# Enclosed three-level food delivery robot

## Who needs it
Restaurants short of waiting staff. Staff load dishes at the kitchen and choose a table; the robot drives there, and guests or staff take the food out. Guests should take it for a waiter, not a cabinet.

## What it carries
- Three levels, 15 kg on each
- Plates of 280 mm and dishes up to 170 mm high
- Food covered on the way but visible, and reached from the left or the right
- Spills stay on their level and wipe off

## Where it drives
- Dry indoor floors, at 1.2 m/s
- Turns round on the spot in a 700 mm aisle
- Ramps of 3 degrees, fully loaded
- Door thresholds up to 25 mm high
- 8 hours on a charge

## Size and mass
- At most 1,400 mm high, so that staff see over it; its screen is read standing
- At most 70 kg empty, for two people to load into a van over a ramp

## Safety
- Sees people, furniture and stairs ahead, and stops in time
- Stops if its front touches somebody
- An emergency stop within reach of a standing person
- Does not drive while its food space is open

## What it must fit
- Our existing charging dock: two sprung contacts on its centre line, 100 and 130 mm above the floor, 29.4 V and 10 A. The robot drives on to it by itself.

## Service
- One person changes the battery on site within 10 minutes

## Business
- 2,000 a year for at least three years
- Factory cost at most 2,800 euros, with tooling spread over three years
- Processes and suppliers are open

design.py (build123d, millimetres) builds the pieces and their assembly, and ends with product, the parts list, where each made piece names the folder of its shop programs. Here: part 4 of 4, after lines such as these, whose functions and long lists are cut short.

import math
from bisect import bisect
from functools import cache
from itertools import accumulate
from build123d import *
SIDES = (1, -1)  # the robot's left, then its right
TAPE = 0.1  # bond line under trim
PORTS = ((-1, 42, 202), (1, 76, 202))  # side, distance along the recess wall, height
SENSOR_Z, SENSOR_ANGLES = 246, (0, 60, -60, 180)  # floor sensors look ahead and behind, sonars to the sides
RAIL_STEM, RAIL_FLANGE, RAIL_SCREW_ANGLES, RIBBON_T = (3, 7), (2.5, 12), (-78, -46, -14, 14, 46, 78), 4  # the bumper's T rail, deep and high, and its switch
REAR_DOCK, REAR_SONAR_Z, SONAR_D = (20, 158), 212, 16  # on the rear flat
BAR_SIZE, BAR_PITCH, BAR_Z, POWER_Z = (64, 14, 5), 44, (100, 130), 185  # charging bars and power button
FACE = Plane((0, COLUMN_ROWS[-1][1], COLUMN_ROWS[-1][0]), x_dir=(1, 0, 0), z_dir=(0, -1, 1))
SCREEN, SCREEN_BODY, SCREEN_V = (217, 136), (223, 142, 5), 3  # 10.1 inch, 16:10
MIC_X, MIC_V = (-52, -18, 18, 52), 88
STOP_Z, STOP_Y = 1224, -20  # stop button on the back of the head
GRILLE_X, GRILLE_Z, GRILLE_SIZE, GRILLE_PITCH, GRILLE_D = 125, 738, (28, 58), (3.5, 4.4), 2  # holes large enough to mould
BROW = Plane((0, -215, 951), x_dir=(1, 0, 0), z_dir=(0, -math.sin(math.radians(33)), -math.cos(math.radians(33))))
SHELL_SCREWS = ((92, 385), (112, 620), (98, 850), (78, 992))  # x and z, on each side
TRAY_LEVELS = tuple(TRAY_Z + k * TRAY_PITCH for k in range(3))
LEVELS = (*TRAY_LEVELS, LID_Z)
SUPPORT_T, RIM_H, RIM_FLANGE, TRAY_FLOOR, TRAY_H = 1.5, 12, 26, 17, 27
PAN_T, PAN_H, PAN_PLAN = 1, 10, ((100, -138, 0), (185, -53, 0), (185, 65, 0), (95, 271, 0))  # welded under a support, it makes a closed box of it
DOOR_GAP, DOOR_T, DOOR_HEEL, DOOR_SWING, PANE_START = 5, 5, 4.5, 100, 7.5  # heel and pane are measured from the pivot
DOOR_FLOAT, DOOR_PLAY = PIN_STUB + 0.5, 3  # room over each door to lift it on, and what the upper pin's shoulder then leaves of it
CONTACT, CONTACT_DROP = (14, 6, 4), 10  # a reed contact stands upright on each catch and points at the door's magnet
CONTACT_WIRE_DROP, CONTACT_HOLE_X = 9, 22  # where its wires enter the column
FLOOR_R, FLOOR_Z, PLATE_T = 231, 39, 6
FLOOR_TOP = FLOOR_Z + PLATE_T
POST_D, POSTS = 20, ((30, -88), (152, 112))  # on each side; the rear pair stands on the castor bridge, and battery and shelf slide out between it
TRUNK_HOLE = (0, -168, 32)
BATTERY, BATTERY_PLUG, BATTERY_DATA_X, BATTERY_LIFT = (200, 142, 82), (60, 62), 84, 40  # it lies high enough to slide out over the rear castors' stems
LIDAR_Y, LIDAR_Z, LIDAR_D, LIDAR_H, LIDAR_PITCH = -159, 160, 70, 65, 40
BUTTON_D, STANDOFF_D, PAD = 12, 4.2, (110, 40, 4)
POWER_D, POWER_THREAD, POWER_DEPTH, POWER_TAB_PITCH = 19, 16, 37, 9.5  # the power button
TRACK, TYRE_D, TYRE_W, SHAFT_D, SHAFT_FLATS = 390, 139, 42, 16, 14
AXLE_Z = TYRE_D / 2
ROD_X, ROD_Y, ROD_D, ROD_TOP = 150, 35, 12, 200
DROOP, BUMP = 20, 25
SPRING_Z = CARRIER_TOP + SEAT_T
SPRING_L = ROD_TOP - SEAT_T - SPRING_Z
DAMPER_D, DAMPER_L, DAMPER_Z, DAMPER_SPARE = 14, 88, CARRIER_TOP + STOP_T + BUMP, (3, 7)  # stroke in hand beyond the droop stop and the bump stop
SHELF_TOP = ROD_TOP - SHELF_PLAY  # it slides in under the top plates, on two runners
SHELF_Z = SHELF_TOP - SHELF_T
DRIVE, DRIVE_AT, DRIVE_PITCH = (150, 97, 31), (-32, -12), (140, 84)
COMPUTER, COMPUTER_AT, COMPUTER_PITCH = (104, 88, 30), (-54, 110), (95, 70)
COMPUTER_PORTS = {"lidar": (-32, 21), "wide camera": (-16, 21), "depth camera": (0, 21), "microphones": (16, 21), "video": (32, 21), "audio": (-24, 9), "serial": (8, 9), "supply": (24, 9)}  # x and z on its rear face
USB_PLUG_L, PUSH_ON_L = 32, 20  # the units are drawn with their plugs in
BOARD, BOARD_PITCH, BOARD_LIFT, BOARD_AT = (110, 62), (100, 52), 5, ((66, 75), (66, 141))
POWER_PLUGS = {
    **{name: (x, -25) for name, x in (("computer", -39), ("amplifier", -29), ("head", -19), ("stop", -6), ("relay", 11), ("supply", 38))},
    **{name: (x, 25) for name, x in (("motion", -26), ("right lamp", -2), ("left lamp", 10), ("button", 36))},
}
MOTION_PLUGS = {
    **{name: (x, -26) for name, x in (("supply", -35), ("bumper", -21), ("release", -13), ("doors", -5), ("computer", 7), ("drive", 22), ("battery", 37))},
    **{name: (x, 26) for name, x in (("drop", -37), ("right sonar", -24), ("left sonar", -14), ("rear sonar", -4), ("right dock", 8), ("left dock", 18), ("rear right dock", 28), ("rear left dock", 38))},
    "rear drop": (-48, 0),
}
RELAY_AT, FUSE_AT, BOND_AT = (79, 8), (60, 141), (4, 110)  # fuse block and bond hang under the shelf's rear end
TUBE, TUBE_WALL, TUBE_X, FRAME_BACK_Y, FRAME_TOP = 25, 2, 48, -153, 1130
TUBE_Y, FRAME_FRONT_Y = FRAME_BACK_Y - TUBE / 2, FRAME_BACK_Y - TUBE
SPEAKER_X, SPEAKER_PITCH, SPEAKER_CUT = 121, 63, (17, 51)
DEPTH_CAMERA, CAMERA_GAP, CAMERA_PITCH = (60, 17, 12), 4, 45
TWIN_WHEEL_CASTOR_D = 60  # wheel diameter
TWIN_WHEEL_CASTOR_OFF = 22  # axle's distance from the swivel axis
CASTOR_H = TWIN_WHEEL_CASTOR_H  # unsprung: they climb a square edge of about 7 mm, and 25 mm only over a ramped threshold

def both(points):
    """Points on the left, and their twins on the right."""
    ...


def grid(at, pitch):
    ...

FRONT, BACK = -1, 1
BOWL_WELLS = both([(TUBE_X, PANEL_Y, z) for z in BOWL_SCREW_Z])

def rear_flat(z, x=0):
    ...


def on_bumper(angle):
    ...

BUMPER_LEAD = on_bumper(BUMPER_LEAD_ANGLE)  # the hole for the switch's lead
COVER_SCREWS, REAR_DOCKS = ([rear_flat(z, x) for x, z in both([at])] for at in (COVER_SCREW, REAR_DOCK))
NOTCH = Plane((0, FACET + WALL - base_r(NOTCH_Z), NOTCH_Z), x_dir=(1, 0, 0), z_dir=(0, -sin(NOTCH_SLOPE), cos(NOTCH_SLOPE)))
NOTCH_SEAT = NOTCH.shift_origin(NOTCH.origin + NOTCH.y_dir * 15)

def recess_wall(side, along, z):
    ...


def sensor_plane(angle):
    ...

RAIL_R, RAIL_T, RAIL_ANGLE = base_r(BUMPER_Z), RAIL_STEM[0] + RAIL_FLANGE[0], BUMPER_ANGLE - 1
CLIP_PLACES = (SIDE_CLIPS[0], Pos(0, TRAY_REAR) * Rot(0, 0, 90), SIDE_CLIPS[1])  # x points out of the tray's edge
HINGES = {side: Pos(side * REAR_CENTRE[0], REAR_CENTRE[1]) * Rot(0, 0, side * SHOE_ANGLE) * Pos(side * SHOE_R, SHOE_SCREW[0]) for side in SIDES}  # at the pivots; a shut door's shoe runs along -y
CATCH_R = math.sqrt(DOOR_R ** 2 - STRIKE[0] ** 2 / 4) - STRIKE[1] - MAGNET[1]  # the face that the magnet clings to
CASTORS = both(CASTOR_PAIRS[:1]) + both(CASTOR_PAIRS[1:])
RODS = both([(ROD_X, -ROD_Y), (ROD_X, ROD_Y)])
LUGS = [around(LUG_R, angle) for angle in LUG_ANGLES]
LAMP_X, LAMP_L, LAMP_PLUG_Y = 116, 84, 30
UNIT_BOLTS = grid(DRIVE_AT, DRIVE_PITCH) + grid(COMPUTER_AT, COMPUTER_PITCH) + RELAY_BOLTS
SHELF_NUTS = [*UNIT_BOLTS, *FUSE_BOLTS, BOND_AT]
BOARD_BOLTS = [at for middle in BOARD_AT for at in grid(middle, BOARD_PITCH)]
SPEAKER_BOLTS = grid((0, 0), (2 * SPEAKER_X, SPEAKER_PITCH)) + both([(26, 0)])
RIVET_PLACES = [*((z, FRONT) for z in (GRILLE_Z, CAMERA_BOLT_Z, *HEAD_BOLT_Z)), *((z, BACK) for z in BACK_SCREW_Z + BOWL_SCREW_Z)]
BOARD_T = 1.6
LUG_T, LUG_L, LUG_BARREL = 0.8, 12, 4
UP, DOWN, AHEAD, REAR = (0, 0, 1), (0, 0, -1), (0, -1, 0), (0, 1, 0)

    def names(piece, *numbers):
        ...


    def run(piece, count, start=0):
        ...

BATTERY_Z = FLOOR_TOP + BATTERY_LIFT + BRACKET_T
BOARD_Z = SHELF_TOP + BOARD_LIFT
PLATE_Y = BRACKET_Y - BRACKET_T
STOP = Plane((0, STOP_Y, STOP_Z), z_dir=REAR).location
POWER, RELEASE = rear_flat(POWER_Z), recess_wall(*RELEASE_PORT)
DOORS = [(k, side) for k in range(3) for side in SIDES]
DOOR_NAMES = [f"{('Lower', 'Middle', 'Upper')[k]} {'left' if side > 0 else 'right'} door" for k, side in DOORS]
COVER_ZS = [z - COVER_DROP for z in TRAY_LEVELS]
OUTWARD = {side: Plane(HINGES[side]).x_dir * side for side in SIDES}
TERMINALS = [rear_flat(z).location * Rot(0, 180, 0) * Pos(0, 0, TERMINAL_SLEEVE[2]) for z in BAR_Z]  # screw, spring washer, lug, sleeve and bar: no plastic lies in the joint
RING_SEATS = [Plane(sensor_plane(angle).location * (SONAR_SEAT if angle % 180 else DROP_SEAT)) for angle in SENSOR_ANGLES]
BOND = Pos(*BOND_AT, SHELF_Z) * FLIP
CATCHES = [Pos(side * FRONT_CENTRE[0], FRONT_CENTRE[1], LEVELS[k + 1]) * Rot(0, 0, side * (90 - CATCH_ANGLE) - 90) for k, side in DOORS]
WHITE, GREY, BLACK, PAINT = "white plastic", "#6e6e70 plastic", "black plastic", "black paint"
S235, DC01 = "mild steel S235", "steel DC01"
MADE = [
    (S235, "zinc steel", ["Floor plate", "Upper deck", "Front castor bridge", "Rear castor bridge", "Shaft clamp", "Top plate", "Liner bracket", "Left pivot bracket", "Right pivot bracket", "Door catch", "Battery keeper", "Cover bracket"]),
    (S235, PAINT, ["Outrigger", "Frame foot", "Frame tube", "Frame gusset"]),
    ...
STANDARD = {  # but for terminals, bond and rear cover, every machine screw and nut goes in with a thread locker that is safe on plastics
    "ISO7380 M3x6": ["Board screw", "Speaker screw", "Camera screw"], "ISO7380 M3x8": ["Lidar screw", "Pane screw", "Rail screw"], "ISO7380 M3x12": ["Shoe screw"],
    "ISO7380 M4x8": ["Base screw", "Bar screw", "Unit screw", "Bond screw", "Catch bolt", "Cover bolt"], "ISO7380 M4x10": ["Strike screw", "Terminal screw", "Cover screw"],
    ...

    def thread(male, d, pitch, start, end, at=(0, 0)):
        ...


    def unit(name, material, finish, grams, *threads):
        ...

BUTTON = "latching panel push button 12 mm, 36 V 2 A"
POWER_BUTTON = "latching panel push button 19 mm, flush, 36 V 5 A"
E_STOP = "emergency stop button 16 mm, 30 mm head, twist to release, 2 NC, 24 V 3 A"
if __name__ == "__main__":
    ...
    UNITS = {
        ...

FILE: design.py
        "Servo drive": unit("two-channel servo drive 24 V, 2 x 15 A, CAN, quick-stop input, two brake outputs, shorts the phases when unpowered", "aluminium", PAINT, 420),
        "Computer": unit("six-core computer 1.8 GHz with WLAN and 4G, 12 V 12 W", "aluminium", "aluminium", 380),
        "Drive relay": unit("power relay 40 A with mirror contact and 1 s off-delay, coil 24 V 1.8 W", "pa6", BLACK, 45),
        "Main fuse": unit("fuse block with 30 A main fuse, 5 A branch fuse and minus bar, 32 V", "pa6", "red plastic", 45),
        "Amplifier": unit("audio amplifier module 12 V, 2 x 3 W", "aluminium", "aluminium", 40),
        "Speaker": unit("oval voice loudspeaker 20 x 71, 4 ohm, 3 W", "zinc steel", PAINT, 44),
        "Lidar": unit("360 degree lidar, 40 m, 5 V 2 W", "abs", BLACK, 220, *(thread(False, 3, 0.5, 0, 7, at) for at in grid((0, 0), (LIDAR_PITCH, LIDAR_PITCH)))),
        "Depth camera": unit("depth camera 1280 x 800, USB, 5 V 2 W", "aluminium", PAINT, 30, *(thread(False, 3, 0.5, -DEPTH_CAMERA[2], 6 - DEPTH_CAMERA[2], at) for at in both([(CAMERA_PITCH / 2, 0)]))),
        "Wide camera": unit("camera module 2 MP, 145 degrees, USB, 5 V 0.8 W", "abs", BLACK, 10),
        "Microphone bar": unit("four-microphone bar with greeting camera, USB, 5 V 1 W", "abs", BLACK, 18),
        "Dock receiver": unit("infrared docking sensor module 5 V 0.05 W", "abs", BLACK, 3),
        "Drop sensor": unit("time-of-flight sensor module 5 V 0.3 W", "abs", "#444446 plastic", 12),
        "Ultrasonic sensor": unit("closed-face ultrasonic sensor module 5 V 0.1 W", "abs", "#444446 plastic", 14),
        "Rear sonar": unit("closed-face ultrasonic sensor module 16 mm, 5 V 0.1 W", "abs", BLACK, 9),
        "Door contact": unit("reed sensor 14 x 6 x 4, normally open, closes by 2 mT, side leads, self-adhesive, 30 V 0.2 A", "abs", BLACK, 0.6),
        "Touchscreen": unit("10.1 inch LCD touchscreen module, 12 V 5 W", "glass", "#020203 plastic", 420),
        "Smile lamp": unit("blue LED strip 12 V 1 W, self-adhesive", "pvc", "blue plastic", 6),
        "Floor lamp": unit("blue LED module 12 V 1 W, self-adhesive", "pvc", "blue plastic", 6),
        "Bumper switch": unit("ribbon switch strip 24 V 1 A with 8k2 end resistor, self-adhesive", "pvc", "yellow plastic", 45),
        "Push button": unit(BUTTON, "aluminium", BLACK, 7, thread(True, BUTTON_D, 0.75, 0, -18)),
        "Push button nut": unit(BUTTON, "brass", "nickel", 2, thread(False, BUTTON_D, 0.75, 0, 2.5)),
        "Power button": unit(POWER_BUTTON, "stainless steel", "stainless steel", 25.2, thread(True, POWER_D, 1, 0, -POWER_THREAD)),
        "Power button nut": unit(POWER_BUTTON, "brass", "nickel", 4.2, thread(False, POWER_D, 1, 0, 3)),
        "Stop button body": unit(E_STOP, "pa6", "yellow plastic", 10, thread(True, 16, 1, 0, -28)),
        "Stop button head": unit(E_STOP, "pa6", "red plastic", 6),
        "Stop button nut": unit(E_STOP, "pa6", "grey plastic", 1.5, thread(False, 16, 1, 0, 4)),
    }

    bodies, joints, stops, springs = {"chassis": ["Floor plate-1"]}, [], [], []

    def joint(name, kind, on, copies, at, axis, **more):
        bodies[name] = copies
        joints.append({"name": name, "type": kind, "on": on, "moves": name, "at": list(at), "axis": list(axis), **more})

    HANDS = ("left", "right")
    PIVOT_PINS, DOOR_STOPS = run("End pivot pin", 2) + run("Pivot pin", 6), run("End stop pin", 2) + run("Stop pin", 6)
    CORNERS = [f"{end} {hand}" for end in ("front", "rear") for hand in HANDS]
    for k, (side, hand) in enumerate(zip(SIDES, HANDS)):
        n, slide = k + 1, f"{hand} suspension"
        riding = [f"{piece}-{n}" for piece in ("Wheel carrier", "Shaft clamp", "Hub motor stator", "Bump stop", "Damper rod")] + [c for piece in ("Ball bush", "Clamp screw", "Spring seat") for c in run(piece, 2, 2 * k)]
        joint(slide, "slide", "chassis", riding, (side * ROD_X, ROD_Y, AXLE_Z), UP, range=[-DROOP, BUMP])
        joint(f"{hand} wheel", "hinge", slide, [f"Hub motor rotor-{n}", f"Tyre-{n}"], (side * TRACK / 2, 0, AXLE_Z), (1, 0, 0))
        stops += [{"joint": slide, "at": -DROOP, "between": [f"Ball bush-{2 * n}", f"Droop stop-{2 * n}"]}, {"joint": slide, "at": BUMP, "between": [f"Bump stop-{n}", f"Damper body-{n}"]}]
        springs += [{"copy": f"Wheel spring-{j + 1}", "from": [slide, [*RODS[j], SPRING_Z]], "to": ["chassis", [*RODS[j], SPRING_Z + SPRING_L]]} for j in (2 * k, 2 * k + 1)]
    for k, (corner, (x, y)) in enumerate(zip(CORNERS, CASTORS)):
        joint(f"{corner} swivel", "hinge", "chassis", [f"Castor hood-{k + 1}"], (x, y, CASTOR_H), UP)
        for hand in HANDS:
            joint(f"{corner} castor {hand} wheel", "hinge", f"{corner} swivel", [f"Castor {hand} wheel-{k + 1}"], (x, y + TWIN_WHEEL_CASTOR_OFF, TWIN_WHEEL_CASTOR_D / 2), (1, 0, 0))
    for j, (name, (k, side)) in enumerate(zip(DOOR_NAMES, DOORS)):
        catch, leaf = [f"Magnet-{j + 1}", f"Door catch-{j + 1}"], [f"{name}-1", *(f"{piece}-{j + 1}" for piece in ("Door strike", "Strike screw", "Magnet")), *run("Pivot shoe", 2, 2 * j), *run("Shoe screw", 2, 2 * j)]
        joint(name.lower(), "hinge", "chassis", leaf, HINGES[side].position + (0, 0, COVER_ZS[k]), (0, 0, side), range=[0, DOOR_SWING], holds_by=catch)
        stops += [{"joint": name.lower(), "at": 0, "between": catch}, {"joint": name.lower(), "at": DOOR_SWING, "between": [f"Pivot shoe-{2 * j + 1}", DOOR_STOPS[j]]}]
    joint("stop button", "slide", "chassis", ["Stop button head-1"], STOP.position, AHEAD, range=[0, 4], holds_by=["Stop button head-1", "Stop button body-1"])  # it also twists to unlatch
    stops += [{"joint": "stop button", "at": 4, "between": ["Stop button head-1", "Stop button body-1"]}]

    def joined(how, copies, *hosts):
        """Each host takes its equal share of the copies."""
        return [[copy, hosts[k * len(hosts) // len(copies)], how] for k, copy in enumerate(copies)]

    SUPPORTS, LEDGES = run("Tray support", 4), [f"{hand.capitalize()} pivot bracket-{k + 1}" for k in range(4) for hand in HANDS]
    RIVET_NUTS = run("Rivet nut", 2 * len(RIVET_PLACES))
    RING_BEZELS, RING_SENSORS = ["Drop bezel-1", *run("Sensor bezel", 2), "Drop bezel-2"], ["Drop sensor-1", *run("Ultrasonic sensor", 2), "Drop sensor-2"]
    joins = [
        *joined("weld", run("Frame tube", 2) + run("Frame gusset", 2), "Frame foot-1"), *joined("weld", run("Frame gusset", 2), *run("Frame tube", 2)),  # MIG fillets
        *joined("crimp", RIVET_NUTS, *run("Frame tube", 2)), *joined("press", DOOR_STOPS, *LEDGES),
        *joined("weld", run("Tray pan", 3), *SUPPORTS[1:]),  # TIG stitches
        *joined("tie", run("Cable tie", 4), *run("Rear post", 2)), ["Bumper-1", "Bumper rail-1", "snap"],
        # Self-clinching parts hold by the sheet that flows into their groove, not by interference
        *joined("press", run("Standoff", 8) + run("Shelf nut", len(SHELF_NUTS)) + ["Drawer nut-1"], "Electronics shelf-1"), *joined("press", run("Liner nut", 2), *run("Liner bracket", 2)),
        *joined("press", run("Support nut", 8), *SUPPORTS), *joined("press", run("Pivot nut", 16), *SUPPORTS), *joined("press", run("Catch nut", 6), *SUPPORTS[1:]),
        *joined("press", run("Speaker nut", len(SPEAKER_BOLTS)), "Speaker plate-1"), *joined("press", run("Face nut", 4), "Head bracket-1"), *joined("press", run("Cover nut", 2), "Cover bracket-1"),
        # Retaining compound for the bushes, which sets with the rods in them; toughened acrylic adhesive for magnets and rubber
        *joined("glue", run("Ball bush", 4), *run("Wheel carrier", 2)), *joined("glue", run("Magnet", 6), *run("Door strike", 6)),
        *joined("glue", run("Droop stop", 4), "Floor plate-1"), *joined("glue", run("Bump stop", 2), *run("Wheel carrier", 2)),
        # The rest is double-sided tape, which is cut through for a repair
        *joined("glue", run("Floor lamp", 2), "Floor plate-1"), *joined("glue", run("Foam pad", 2), "Battery keeper-1", "Head bracket-1"), *joined("glue", run("Cable saddle", 3), "Column back-1"),
        *joined("glue", ["Notch window-1", "Wide camera-1", *run("Port window", 2), *run("Dock receiver", 2)], "Recess liner-1"),
        *joined("glue", ["Rear sonar-1", *run("Port window", 2, 2), *run("Dock receiver", 2, 2)], "Rear cover-1"), *joined("glue", run("Door contact", 6), *run("Door catch", 6)),
        *joined("glue", [*RING_BEZELS, "Deck cover-1"], "Upper ring-1"), *joined("glue", RING_SENSORS, *RING_BEZELS),
        *joined("glue", [*run("Bumper cap", 2), *run("Side insert", 2)], "Front skirt-1"), ["Bumper switch-1", "Bumper rail-1", "glue"],
        *joined("glue", ["Left arm panel-1", "Right arm panel-1", "Bow tie-1", "Chest pod-1"], "Column front-1"), ["Chest window-1", "Chest pod-1", "glue"],
        *joined("glue", ["Face glass-1", "Touchscreen-1", "Smile guide-1", "Microphone bar-1"], "Face bezel-1"), ["Smile lamp-1", "Smile guide-1", "glue"],
    ]

    def put(copies, way=UP, travel=60, **more):
        return {"put": [copies] if isinstance(copies, str) else copies, **(more or {"from": list(way), "travel": travel})}

    def aside(name, steps, *way, **more):
        """A group is built on the bench, and then put in."""
        return [{"group": name, "steps": steps}, put(f"@{name}", *way, **more)]

    order = [
        put("Floor plate-1"), put(run("Deck post", 2) + run("Guide rod", 4)), put(run("Post screw", 2) + run("Rod screw", 4) + run("Floor lamp", 2), DOWN), put(run("Droop stop", 4) + run("Bridge spacer", 8), UP, 240),
        *aside("cover bracket", [put("Cover bracket-1"), put(run("Cover nut", 2), -COVER_SCREWS[0].z_dir)], UP, 240), put(run("Cover bolt", 2), UP, 240),
    ]
    for k, end in enumerate(("front", "rear")):
        posts = [put(run("Rear post", 2)), put(run("Post screw", 2, 2), DOWN)] if end == "rear" else []
        castors = [put([f"Castor {part}-{j + 1}" for part in ("stem", "hood", "left wheel", "right wheel")], DOWN) for j in (2 * k, 2 * k + 1)]
        order += aside(f"{end} bridge", [put(f"{end.capitalize()} castor bridge-1"), *posts, *castors, put(run("Castor nut", 2, 2 * k), UP, 200)], UP, 280)
    order += [put(run("Bridge screw", 8), UP, 240)]
    for k, (side, hand) in enumerate(zip(SIDES, HANDS)):
        n = k + 1
        order += aside(f"{hand} drive", [put(f"Wheel carrier-{n}"), put(run("Ball bush", 2, 2 * k), DOWN, 70), put(f"Bump stop-{n}"), put([f"Hub motor stator-{n}", f"Hub motor rotor-{n}", f"Tyre-{n}"], (side, 0, 0)),
                                         put(f"Shaft clamp-{n}", DOWN, 90), put(run("Clamp screw", 2, 2 * k), DOWN, 90)], UP, 280)
    PORT_WAYS, BEHIND = [recess_wall(*port).z_dir for port in PORTS], rear_flat(POWER_Z).z_dir
    order += [
        *(put(copies, UP, 240) for copies in (run("Battery spacer", 4), "Battery tray-1", run("Battery strap", 2), run("Strap screw", 4))),
        # With the wheels hanging, the free springs hold a top plate above its rods: it is pressed down until its screws start, and they draw it on to the spigots
        put(run("Spring seat", 4), UP, 150), put(run("Wheel spring", 4), UP, 150), put(run("Spring seat", 4, 4), UP, 80),
        *(step for k, hand in enumerate(HANDS) for step in aside(f"{hand} top plate", [put(f"Top plate-{k + 1}"), put(f"Shelf runner-{k + 1}", DOWN), put(run("Shelf screw", 2, 2 * k))], UP, 80)),
        put(run("Rod screw", 4, 4), UP, 80), *(put([f"Damper body-{n}", f"Damper rod-{n}"], UP, 160) for n in (1, 2)),
        *aside("lidar", [put("Lidar bracket-1"), put("Lidar-1"), put(run("Lidar screw", 4), DOWN, 100)], UP, 200), put(run("Base screw", 2), UP, 200),
        put(run("Cable tie", 4), in_place="tied"),  # the base's leads are laid now, with their plugs toward the open rear
        *aside("deck", [put("Recess liner-1"), put("Notch window-1", NOTCH.z_dir), put("Wide camera-1", -NOTCH.z_dir),
                        *(put(f"Port window-{k + 1}", way, 200) for k, way in enumerate(PORT_WAYS)), *(put(f"Dock receiver-{k + 1}", -way, 120) for k, way in enumerate(PORT_WAYS)),
                        put("Push button-1", RELEASE.z_dir, 240), put("Push button nut-1", -RELEASE.z_dir),
                        *(step for n in (1, 2) for step in aside(f"liner bracket {n}", [put(f"Liner bracket-{n}"), put(f"Liner nut-{n}", DOWN)], REAR, 80)), put(run("Liner screw", 2), REAR, 80),
                        put("Upper deck-1"), put([*run("Liner bolt", 2), "Grommet-1"])], UP, 130),
        put(run("Post screw", 4, 4)),
        *aside("skirt", [put("Front skirt-1"), put("Bumper rail-1", AHEAD, 260), *(put(f"Rail screw-{k + 1}", path=[list(on_bumper(angle).z_dir * -30), [0, 0, -40]]) for k, angle in enumerate(RAIL_SCREW_ANGLES))], AHEAD, 260),
        put(run("Skirt screw", len(LUGS)), DOWN),
        *aside("ring", [put("Upper ring-1"), *(put(copy, sensor_plane(angle).z_dir) for copy, angle in zip(RING_BEZELS, SENSOR_ANGLES)),
                        *(put(copy, path=[list(seat.z_dir * -8), list(seat.y_dir * -60)]) for copy, seat in zip(RING_SENSORS, RING_SEATS))]), put(run("Base screw", 4, 2)),
        put("Bumper switch-1", AHEAD, 260), put("Bumper-1", AHEAD, 260), *(put([f"Bumper cap-{k + 1}", f"Side insert-{k + 1}"], (side, 0, 0)) for k, side in enumerate(SIDES)),
        *aside("frame", [put("Frame foot-1"), put(run("Frame tube", 2)), put(run("Frame gusset", 2), AHEAD),
                         *(put([copy for copy, (_, wall) in zip(RIVET_NUTS, 2 * RIVET_PLACES) if wall == side], (0, side, 0)) for side in (FRONT, BACK))]), put(run("Frame screw", 4), UP, 890),
        # The trunk is drawn through the grommet. Drive and relay are plugged as the shelf goes in, the power board through the deck's hand hole, the rest from the rear
        *aside("shelf", [put("Electronics shelf-1"), put(run("Standoff", 8) + run("Shelf nut", len(UNIT_BOLTS)), DOWN), put([*run("Shelf nut", 3, len(UNIT_BOLTS)), "Drawer nut-1"]),
                         put(["Main fuse-1", "Cable lug-1"], DOWN), put([*run("Unit screw", 2, len(UNIT_BOLTS)), "Bond screw-1"], DOWN),
                         put(["Servo drive-1", "Computer-1", "Drive relay-1", "Power board-1", "Motion board-1"]), put(run("Unit screw", len(UNIT_BOLTS)) + run("Board screw", len(BOARD_BOLTS)))], REAR, 340),
        put("Thumb screw-3", path=[[0, 0, -20], [0, 140, 0]]),
        *(put(copies, UP, 860) for copies in ("Column back-1", "Deck cover-1", run("Outrigger spacer", 3) + run("Tray rest", 4), "Outrigger-1", run("Outrigger screw", 3))), put(run("Back screw", 6), REAR, 440),
        put(run("Cable saddle", 3), AHEAD, 120),
    ]
    CLIPS = run("Bottom pane clip", 3) + run("Middle pane clip", 6) + run("Top pane clip", 3)
    for k, (rim_copy, top) in enumerate(zip(run("Tray rim", 3) + ["Lid rim-1"], run("Tray", 3) + ["Lid-1"])):
        steps = [put(SUPPORTS[k]), *([put(f"Tray pan-{k}", DOWN)] if k else [])]
        steps += [put(run("Support nut", 2, 2 * k), REAR, 460), put(run("Pivot nut", 4, 4 * k) + (run("Catch nut", 2, 2 * k - 2) if k else [])), put(rim_copy), put(top), put(run("Pivot spacer", 4, 4 * k), DOWN)]
        for j in (2 * k, 2 * k + 1):
            steps += aside(f"pivot {j + 1}", [put(LEDGES[j]), put(DOOR_STOPS[j])], DOWN)
        steps += [put(run("Pivot screw", 4, 4 * k), DOWN)]
        if k:
            steps += [put([CLIPS[3 * k], CLIPS[3 * k + 2], *run("Door catch", 2, 2 * k - 2)], DOWN), put(names("Clip screw", 3 * k + 1, 3 * k + 3) + run("Catch screw", 2, 2 * k - 2) + run("Catch bolt", 2, 2 * k - 2), DOWN)]
        else:
            steps += [put(CLIPS[:3], DOWN), put(run("Clip screw", 3) + run("Tray screw", 2), DOWN)]
        if top == "Lid-1":
            order += [put("Rear upright-1", UP, 850), put(run("Upright screw", 2), DOWN, 200)]
        way_out = [[0, 1.5 if top == "Lid-1" else 7, 0], [0, 0, FRAME_TOP + 50 - LEVELS[k]]]
        order += [*aside(f"level {k + 1}", steps, path=way_out), put(run("Support screw", 2, 2 * k), AHEAD, 120)]
    order += [
        put(run("Tab screw", 3), REAR), put(CLIPS[4::3], REAR), put(names("Clip screw", 5, 8, 11), path=[[0, 0, -50], [0, 60, 0]]),
        *aside("sound", [put("Speaker plate-1"), put(run("Speaker nut", len(SPEAKER_BOLTS)), REAR), put([*run("Speaker", 2), "Amplifier-1"], AHEAD), put(run("Speaker screw", len(SPEAKER_BOLTS)), AHEAD)], AHEAD, 120),
        *aside("camera", [put("Camera bracket-1"), put("Depth camera-1", BROW.z_dir), put(run("Camera screw", 2), -BROW.z_dir)], AHEAD, 120),
        *aside("bowl", [put("Head bowl-1"), put(["Stop button body-1", "Stop button head-1"], REAR), put("Stop button nut-1", AHEAD, 180)], path=[[0, 0, 24], [0, 540, 0]]),
        put(run("Bowl screw", len(BOWL_WELLS)), REAR, 480),
        *aside("head bracket", [put("Head bracket-1"), put(run("Face nut", 4), -FACE.z_dir, 140), put("Foam pad-2", FACE.z_dir)], AHEAD, 180), put(run("Bracket screw", 8), AHEAD, 120),
        *aside("column front", [put("Column front-1"), put(["Left arm panel-1", "Right arm panel-1", "Bow tie-1", "Chest pod-1"], AHEAD, 100), put("Chest window-1", BROW.z_dir, 100)], AHEAD, 140),
        put(run("Shell screw", 2 * len(SHELL_SCREWS)), REAR, 520),
        *aside("face", [put("Face bezel-1"), *(put(copy, -FACE.z_dir) for copy in ("Touchscreen-1", "Microphone bar-1", "Smile guide-1", "Smile lamp-1"))], FACE.z_dir, 160),
        put(run("Face screw", 4), FACE.z_dir, 160), put("Face glass-1", FACE.z_dir, 160),
    ]

    def pinned(j):
        """A pivot pin drops through its bracket, and is clipped."""
        out = OUTWARD[SIDES[j % 2]]
        return [put(PIVOT_PINS[j], path=[[0, 0, 40], list(out * 100)]), put(f"Pin clip-{j + 1}", out, 100)]

    order += pinned(0) + pinned(1)
    for j, (name, (k, side)) in enumerate(zip(DOOR_NAMES, DOORS)):  # from the bottom up, each door is built on the bench and stood on its lower pin
        radial = Plane(CATCHES[j]).x_dir
        steps = [put(f"{name}-1"), put(f"Door strike-{j + 1}", -radial, 120), put(f"Strike screw-{j + 1}", radial), put(f"Magnet-{j + 1}", -radial, 120),
                 put(f"Pivot shoe-{2 * j + 1}", DOWN), put(f"Pivot shoe-{2 * j + 2}"), put(run("Shoe screw", 2, 2 * j), OUTWARD[side])]
        order += aside(f"{name.lower()} leaf", steps, path=[[0, 0, DOOR_FLOAT - 0.2], [side * 160, 0, 0]]) + pinned(j + 2)
        order += [put(f"Door contact-{j + 1}", path=[list(Plane(CATCHES[j]).y_dir * side * 14), [0, 0, -40], [-side * 80, 480, 0]])]  # it is stuck on in line with the hung door's magnet
    order += [
        put([*run("Rear pane", 2), "Upper rear pane-1"], path=[[0, 0, 4.5], [0, 260, 0]]),
        *(put(names("Pane screw", k + 1, k + 4, k + 7), Plane(at).x_dir) for k, at in enumerate(CLIP_PLACES)),
        # Battery and rear cover go on last, and come off first for service
        put("Battery-1", REAR, 400), *aside("keeper", [put("Battery keeper-1"), put("Foam pad-1", AHEAD)], path=[[0, 8, 0], [0, 0, 6], [0, 260, 0]]), put(run("Thumb screw", 2), path=[[0, 0, 20], [0, 220, 0]]),
        *aside("rear cover", [put("Rear cover-1"), put([*run("Charging bar", 2), "Power button-1", *run("Port window", 2, 2)], BEHIND),
                              *(put(copies, -BEHIND, 260) for copies in ([*run("Bar screw", 4), *run("Terminal sleeve", 2), "Power button nut-1", "Rear sonar-1", *run("Dock receiver", 2, 2)],
                                                                         run("Cable lug", 2, 1), run("Terminal washer", 2), run("Terminal screw", 2)))], REAR, 330),
        put(run("Cover screw", 2), BEHIND, 100),
    ]

    def lead(d, colour, *corners, ends_on="chassis"):
        """A cable along straight runs, with bends of a little over three diameters."""
        points = [Vector(corner) for corner in corners]
        ways = [b - a for a, b in zip(points, points[1:])]
        through = [(points[0], ways[0])]
        for k, (corner, come, go) in enumerate(zip(points[1:], ways, ways[1:])):
            reach = min(3.4 * d * max(math.tan(math.radians(come.get_angle(go)) / 2), 0.5), come.length * (0.49 if k else 0.95), go.length * (0.49 if k < len(ways) - 2 else 0.95))
            through += [(corner - come.normalized() * reach, come), (corner + go.normalized() * reach, go)]
        through += [(points[-1], ways[-1])]
        return {"d": d, "finish": f"{colour} rubber", "through": [["chassis" if k < len(through) - 3 else ends_on, list(at), list(way.normalized())] for k, (at, way) in enumerate(through)]}

    def pair(colour, *corners):
        """A wire and its black return, side by side."""
        through, aside, wires = lead(2, colour, *corners)["through"], Vector(1, 0, 0), ([], [])
        for (_, _, come), (body, at, go) in zip(through[:1] + through, through):
            turn = Vector(come) + Vector(go)
            aside -= turn * (2 * aside.dot(Vector(go)) / turn.dot(turn))
            for wire, side in zip(wires, SIDES):
                wire.append([body, list(Vector(at) - aside * side), go])
        return [{"d": 1.4, "finish": f"{shade} rubber", "through": wire} for shade, wire in zip((colour, "black"), wires)]

    def plug(board, name, z, along=0):
        """From a socket of the power board (0) or the motion board (1), up to a height under the deck."""
        x, y = (a + b for a, b in zip(BOARD_AT[board], (POWER_PLUGS, MOTION_PLUGS)[board][name]))
        return [(x + along, y, BOARD_Z + BOARD_T), (x + along, y, z)]

    def port(name, z):
        """From a plug of the computer, up and forward over its case."""
        x, height = COMPUTER_PORTS[name]
        x, y, bend = COMPUTER_AT[0] + x, COMPUTER_AT[1] + COMPUTER[1] / 2 + USB_PLUG_L, 15
        return [(x, y, SHELF_TOP + height), (x, y + bend, SHELF_TOP + height), (x, y + bend, z), (x, y - 2 * bend, z)]

    def trunk(x, y, z, top):
        """Between the front posts, through the grommet and up between the tubes."""
        return [(x, -70, z), (x, TRUNK_HOLE[1] + y, z), (x, TRUNK_HOLE[1] + y, top)]

    def behind(plane, *depths, at=(0, 0)):
        return [plane.from_local_coords((*at, -depth)) for depth in depths]

    def risen(points, z):
        return [*points, (points[-1].X, points[-1].Y, z)]

    def barrel(lug, onward):
        return [(lug * Pos(LUG_L + x, 0, LUG_BARREL / 2)).position for x in (0, onward)]

    def contact(j, wire):
        """From a wire of a door's contact to the front edge of the pan, along which it is taped."""
        side, z = SIDES[j % 2], LEVELS[j // 2 + 1] - CONTACT_WIRE_DROP + wire
        return [*((CATCHES[j] * Pos(CATCH_R + 2, -side * y, wire - CONTACT_WIRE_DROP)).position for y in (CONTACT[1] / 2, CONTACT[0])), (side * 130, PAN_PLAN[0][1] - 2, z)]

    def into_column(j):
        *way, (x, y, z) = contact(j, 0)
        return [*way, (x, y, z), *((CONTACT_HOLE_X + SIDES[j % 2], at, z) for at in (y, TUBE_Y + 5))]

    # Rails: 24 V from the battery through the 30 A main fuse (4 mm2 cores) to the drive, and through the 5 A branch fuse (0.5 mm2) to the power board;
    # 12 V 3 A and 5 V 3 A from that board, behind its own 4 A fuse and the power button. The minus bar is bonded to the chassis on a screw of its own.
    # Charging: 29.4 V 10 A (2.5 mm2) from the bars to the pack's fused charge port. The BMS reports charge, current, temperature and the dock's voltage on the bars over CAN, and opens the port when told to.
    # Hub motors, 5 A and 15 A peak each: servo drive, fed through the 40 A relay; it speeds up by 0.6 m/s2 and brakes by 1.3 m/s2 at most. The servo holds the wheel; when the robot stands or has no power, the motors' brakes do. The release button has the drive open them. It is for indoor floors, with ramps of 3 degrees at most.
    # To keep the castors down, the drive allows 0.8 m/s2 when it brakes in reverse and sideways in a bend; a slope's pull, read by the inertial sensor, counts toward these limits and the forward braking.
    # The quick stop obeys them too: the motion board sets its rate in the drive. Speed is capped at 0.7 m/s down ramps and at 0.25 m/s in reverse.
    # Stop button: one NC contact opens the drive's quick-stop input, which the motion board reads too; the other cuts the precharge and the relay's coil, which drops 1 s later. The computer stays on.
    # Relay: the motion board closes it only after a restart on the screen, with the drive precharged through 50 ohm and the mirror contact showing that it had opened.
    # Motion board, 5 V: CAN to drive and BMS, serial to the computer; bumper switch with its end resistor, the six door contacts in series, release button, three sonars, two drop sensors and four docking sensors;
    # the inertial sensor is on it. A pressed or broken bumper circuit, an open door or a missing floor stops the wheels.
    # Computer, 12 V: lidar, depth camera, wide camera and microphone bar by USB; screen; audio to the amplifier. Screen, amplifier and floor lamps take 12 V; the screen passes it on to the smile lamp. There is no fan.
    # Plugs are keyed by series and number of poles: those that fit each other's sockets carry the same voltage on the same pins.
    # Motor, sensor, relay, CAN, USB, video and audio leads have several cores in one sheath
    # The leads to the shelf and the rear cover have loops that let both be drawn out; they are given by their shortest way
    TIED_X, TIED_Y = POSTS[1][0], POSTS[1][1] - POST_D / 2 - 2.6
    PACK_Y, PACK_Z, FUSE_Z, DRIVE_Y, DRIVE_Z = BATTERY[1] / 2 + 12, BATTERY_Z + BATTERY_PLUG[1], SHELF_Z - 10, DRIVE_AT[1] + 46, SHELF_TOP + 15
    FUSE_IN, FUSE_OUT, RELAY_Y, DRIVE_X = FUSE_AT[1] + 10 + PUSH_ON_L, FUSE_AT[1] - 10 - PUSH_ON_L, RELAY_AT[1] - 14 - PUSH_ON_L, DRIVE_AT[0] + 64 + PUSH_ON_L
    cables = [
        *(lead(4, colour, (x, PACK_Y, PACK_Z), (x, 190, PACK_Z), (x, 190, FUSE_Z), (x, FUSE_IN, FUSE_Z)) for colour, x in (("red", 64), ("black", 56))),  # battery to fuse block
        lead(4, "red", (66, FUSE_OUT, FUSE_Z), (66, 80, FUSE_Z), (86, 40, FUSE_Z), (86, -76, FUSE_Z), (86, -76, DRIVE_Z), (86, RELAY_Y, DRIVE_Z)),  # fuse to relay
        lead(4, "red", (72, RELAY_Y, DRIVE_Z), (72, -40, DRIVE_Z), (DRIVE_X, -40, DRIVE_Z)),  # relay to drive
        lead(4, "black", (54, FUSE_OUT, FUSE_Z), (54, 80, FUSE_Z), (70, 40, FUSE_Z), (70, -76, FUSE_Z), (70, -76, DRIVE_Z), (70, -46, DRIVE_Z), (DRIVE_X, -46, DRIVE_Z)),  # minus bar to drive
        lead(2, "green", *barrel(BOND, 8), (45, BOND_AT[1], FUSE_Z), (45, FUSE_AT[1] - 10, FUSE_Z)),  # chassis to minus bar
        *pair("red", *plug(0, "supply", 236), (112, 80, 236), (112, 183, 236), (104, 183, FUSE_Z), (104, FUSE_AT[1], FUSE_Z), (FUSE_AT[0] + 18, FUSE_AT[1], FUSE_Z)),
        lead(3, "yellow", *plug(0, "relay", 240), (105, 72, 240), (118, 41, 240), (RELAY_AT[0] + 6, 41, 240), (RELAY_AT[0] + 6, 41, DRIVE_Z), (RELAY_AT[0] + 6, RELAY_AT[1] + 22, DRIVE_Z)),  # coil, precharge and mirror contact
        *(lead(3, colour, *barrel(lug, 6), (x, 170, z), (x, 115, PACK_Z), (x, PACK_Y, PACK_Z)) for colour, lug, x, z in zip(("black", "red"), TERMINALS, (-64, -56), BAR_Z)),  # charging
        lead(3, "green", *plug(1, "battery", 242), (BATTERY_DATA_X, 188, 242), (BATTERY_DATA_X, 188, PACK_Z), (BATTERY_DATA_X, PACK_Y, PACK_Z)),
        *(lead(1.4, colour, *plug(0, "button", 240, side), *((36 + side, 190 + side, z) for z in (240, POWER_Z)), *behind(POWER, POWER_DEPTH + 10 - side, POWER_DEPTH, at=(side * POWER_TAB_PITCH / 2, 0)))
          for colour, side in zip(("red", "black"), SIDES)),  # power button
        *(lead(5, "black", (DRIVE_AT[0] + side * 38, DRIVE_Y, DRIVE_Z + 5), (DRIVE_AT[0] + side * 38, DRIVE_Y, 244), (side * TIED_X, TIED_Y, 244), (side * TIED_X, TIED_Y, 135), (side * 114, 60, 135), (side * 114, -20, 130),
               (side * 114, 0, AXLE_Z), (side * 133, 0, AXLE_Z), ends_on=f"{hand} suspension") for side, hand in zip(SIDES, HANDS)),  # the motor leads hang in a slack loop
        *(wire for side, hand in zip(SIDES, HANDS) for wire in pair("blue", *plug(0, f"{hand} lamp", 238), (side * 141, 66, 238), (side * 141, 66, 72), (side * 128, 56, 68), (side * 128, LAMP_PLUG_Y + 8, 68),
                                                                    *((side * LAMP_X, LAMP_PLUG_Y, FLOOR_TOP + z) for z in (20, 5)))),
        *pair("red", *plug(0, "computer", 238), *port("supply", 238)[::-1]),
        lead(3, "red", *plug(0, "motion", 234), (8, 88, 234), (0, 120, 234), *plug(1, "supply", 234)[::-1]),  # 5 V, stop contact and relay signals
        lead(3, "grey", *plug(1, "computer", 242), *port("serial", 242)[::-1]),
        lead(3, "green", *plug(1, "drive", 246), (DRIVE_AT[0], DRIVE_Y, 246), (DRIVE_AT[0], DRIVE_Y, DRIVE_Z + 5)),  # CAN and quick stop
        lead(2, "grey", *behind(RING_SEATS[0], 14, 20), (15, -190, 246), (15, -70, 246), *plug(1, "drop", 246)[::-1]),
        lead(2, "grey", *behind(RING_SEATS[3], 14, 20), *plug(1, "rear drop", 238)[::-1]),
        *(lead(2, "grey", *behind(at, 14, 35), *plug(1, f"{hand} sonar", 246)[::-1]) for at, hand in zip(RING_SEATS[1:], HANDS)),
        lead(2, "grey", *risen(behind(rear_flat(REAR_SONAR_Z), 16, 26), 244), *plug(1, "rear sonar", 244)[::-1]),
        *(lead(2, "grey", *risen(behind(recess_wall(*at), 10.5, 18), 244), *plug(1, f"{hand} dock", 244)[::-1]) for at, hand in zip(PORTS, HANDS[::-1])),
        *(lead(2, "grey", *risen(behind(at, 11, 26), 247), *plug(1, f"rear {hand} dock", 247)[::-1]) for at, hand in zip(REAR_DOCKS, HANDS)),
        *pair("grey", *plug(1, "release", 244), (130, -20, 244), *risen(behind(RELEASE, 18, 26), 244)[::-1]),
        *pair("yellow", *plug(1, "bumper", 244), (135, -60, 244), (135, -60, 150), (135, -75, 120), *risen(behind(BUMPER_LEAD, -RAIL_T - TAPE, 11), 70)[::-1]),
        lead(3, "black", (0, -119, LIDAR_Z + 7), (0, -100, LIDAR_Z + 7), (-14, -84, 200), (-14, -84, 250), *port("lidar", 250)[::-1]),
        lead(3, "black", *behind(NOTCH_SEAT, 15.5, 36), (0, -150, 120), (-50, -125, 130), (-50, -82, 130), (-50, -82, 250), *port("wide camera", 250)[::-1]),
        lead(4, "black", *port("video", 249), *trunk(-3, -4, 243, 1110), *behind(FACE, 30, 10, at=(-4, -25))),  # video and touch
        *pair("red", *plug(0, "head", 243), *trunk(3, -4, 243, 1110), *behind(FACE, 30, 10, at=(4, -25))),
        lead(3, "black", *port("depth camera", 248), *trunk(-8, -2, 243, 990), (-46, -196, 984), *(BROW.from_local_coords((x, 0, -10)) for x in (-46, -DEPTH_CAMERA[0] / 2))),
        lead(3, "black", *port("microphones", 248), *trunk(0, 2, 247, 1090), *behind(FACE, 40, at=(-20, -10)), *behind(FACE, 20, 8, at=(0, MIC_V))),
        *(wire for side in SIDES for wire in pair("yellow", *plug(0, "stop", 243 + side, 2.5 * side), *trunk(8, 1 + side, 243 + side, 1090), (14 + 2 * side, -96, 1180),
                                                  *((3 * side, STOP_Y - depth, STOP_Z - 3) for depth in (42, 28)))),  # both contacts of the stop button
        *pair("red", *plug(0, "amplifier", 247), *trunk(4, 6, 247, 650), (4, PLATE_Y - 7, 690), (4, PLATE_Y - 7, GRILLE_Z - 19)),
        lead(3, "grey", *port("audio", 247), *trunk(-4, 6, 247, 650), (-4, PLATE_Y - 7, 690), (-4, PLATE_Y - 7, GRILLE_Z - 19)),  # audio
        *(lead(1.2, "black", *contact(j, 2), *contact(j + 1, 2)[::-1]) for j in (0, 2, 4)),  # the door loop: across each level,
        *(lead(1.2, "black", *into_column(j), *into_column(j + 2)[::-1]) for j in (1, 2)),  # from level to level,
        *(lead(1.2, "black", *plug(1, "doors", 250, x), *trunk(x, 10, 250, top), *into_column(j)[::-1]) for j, x, top in ((0, 1, 470), (5, -1, 940))),  # and to the motion board
        *(wire for side in SIDES for wire in pair("grey", (side * 12, PLATE_Y - 7, GRILLE_Z + 19), (side * 12, PLATE_Y - 7, 784), (side * 90, PLATE_Y - 7, 784), *((side * SPEAKER_X, PLATE_Y + 9, z) for z in (784, GRILLE_Z + 12)))),
        *pair("blue", *behind(FACE, SCREEN_BODY[2], 13, at=(80, -55)), *behind(FACE, 13, 4, at=(80, -87))),  # smile lamp
    ]

    product = {
        "name": "Enclosed three-level food delivery robot",
        "yearly": 2000,
        "pieces": {
            **{piece: {"folder": piece.lower().replace(" ", "_"), "material": material, "finish": finish} for material, finish, pieces in MADE for piece in pieces},
            **{piece: {"bought": size} for size, pieces in STANDARD.items() for piece in pieces},
            **UNITS,
            "Top plate": {"folder": "top_plate", "material": S235, "finish": "zinc steel", "threads": [thread(False, DAMPER_D, 1.5, 0, PLATE_T)]},
        },
        "bodies": bodies, "joins": joins, "joints": joints, "stops": stops, "springs": springs, "cables": cables, "order": order,
        "drives": [{"joint": f"{hand} wheel", "by": [f"Hub motor stator-{k + 1}", f"Hub motor rotor-{k + 1}"], "rated": 3, "peak": 9, "speed": 990, "brake": True} for k, hand in enumerate(HANDS)],  # 1.2 m/s
        "rolls": {"along": list(AHEAD), "wheels": [[f"{hand} wheel", f"Tyre-{k + 1}"] for k, hand in enumerate(HANDS)] + [[f"{corner} castor {hand} wheel", f"Castor {hand} wheel-{k + 1}"] for k, corner in enumerate(CORNERS) for hand in HANDS]},
        "tools": [{"on": f"Tray-{k + 1}", "at": [0, 50, z + TRAY_FLOOR], "payload_kg": 15} for k, z in enumerate(TRAY_LEVELS)],
        "carries": [{"on": [tray], "newtons": 147} for tray in run("Tray", 3)],
        "show": [
            {"move": {name.lower(): DOOR_SWING for name in DOOR_NAMES[::2]}, "seconds": 0.9},
            {"move": {name.lower(): 0 for name in DOOR_NAMES[::2]}, "seconds": 0.7},
            {"move": {"roll": 600}, "seconds": 1.8},
            {"move": {name.lower(): DOOR_SWING for name in DOOR_NAMES[1::2]}, "seconds": 0.9},
            {"move": {name.lower(): 0 for name in DOOR_NAMES[1::2]}, "seconds": 0.7},
            {"move": {"roll": 0, **{f"{corner} swivel": 180 for corner in CORNERS}}, "seconds": 1.8},
        ],
        "spec": {"size": [520, 572, 1270], "grams": 64100, "volts": 24, "run_hours": 8},
    }
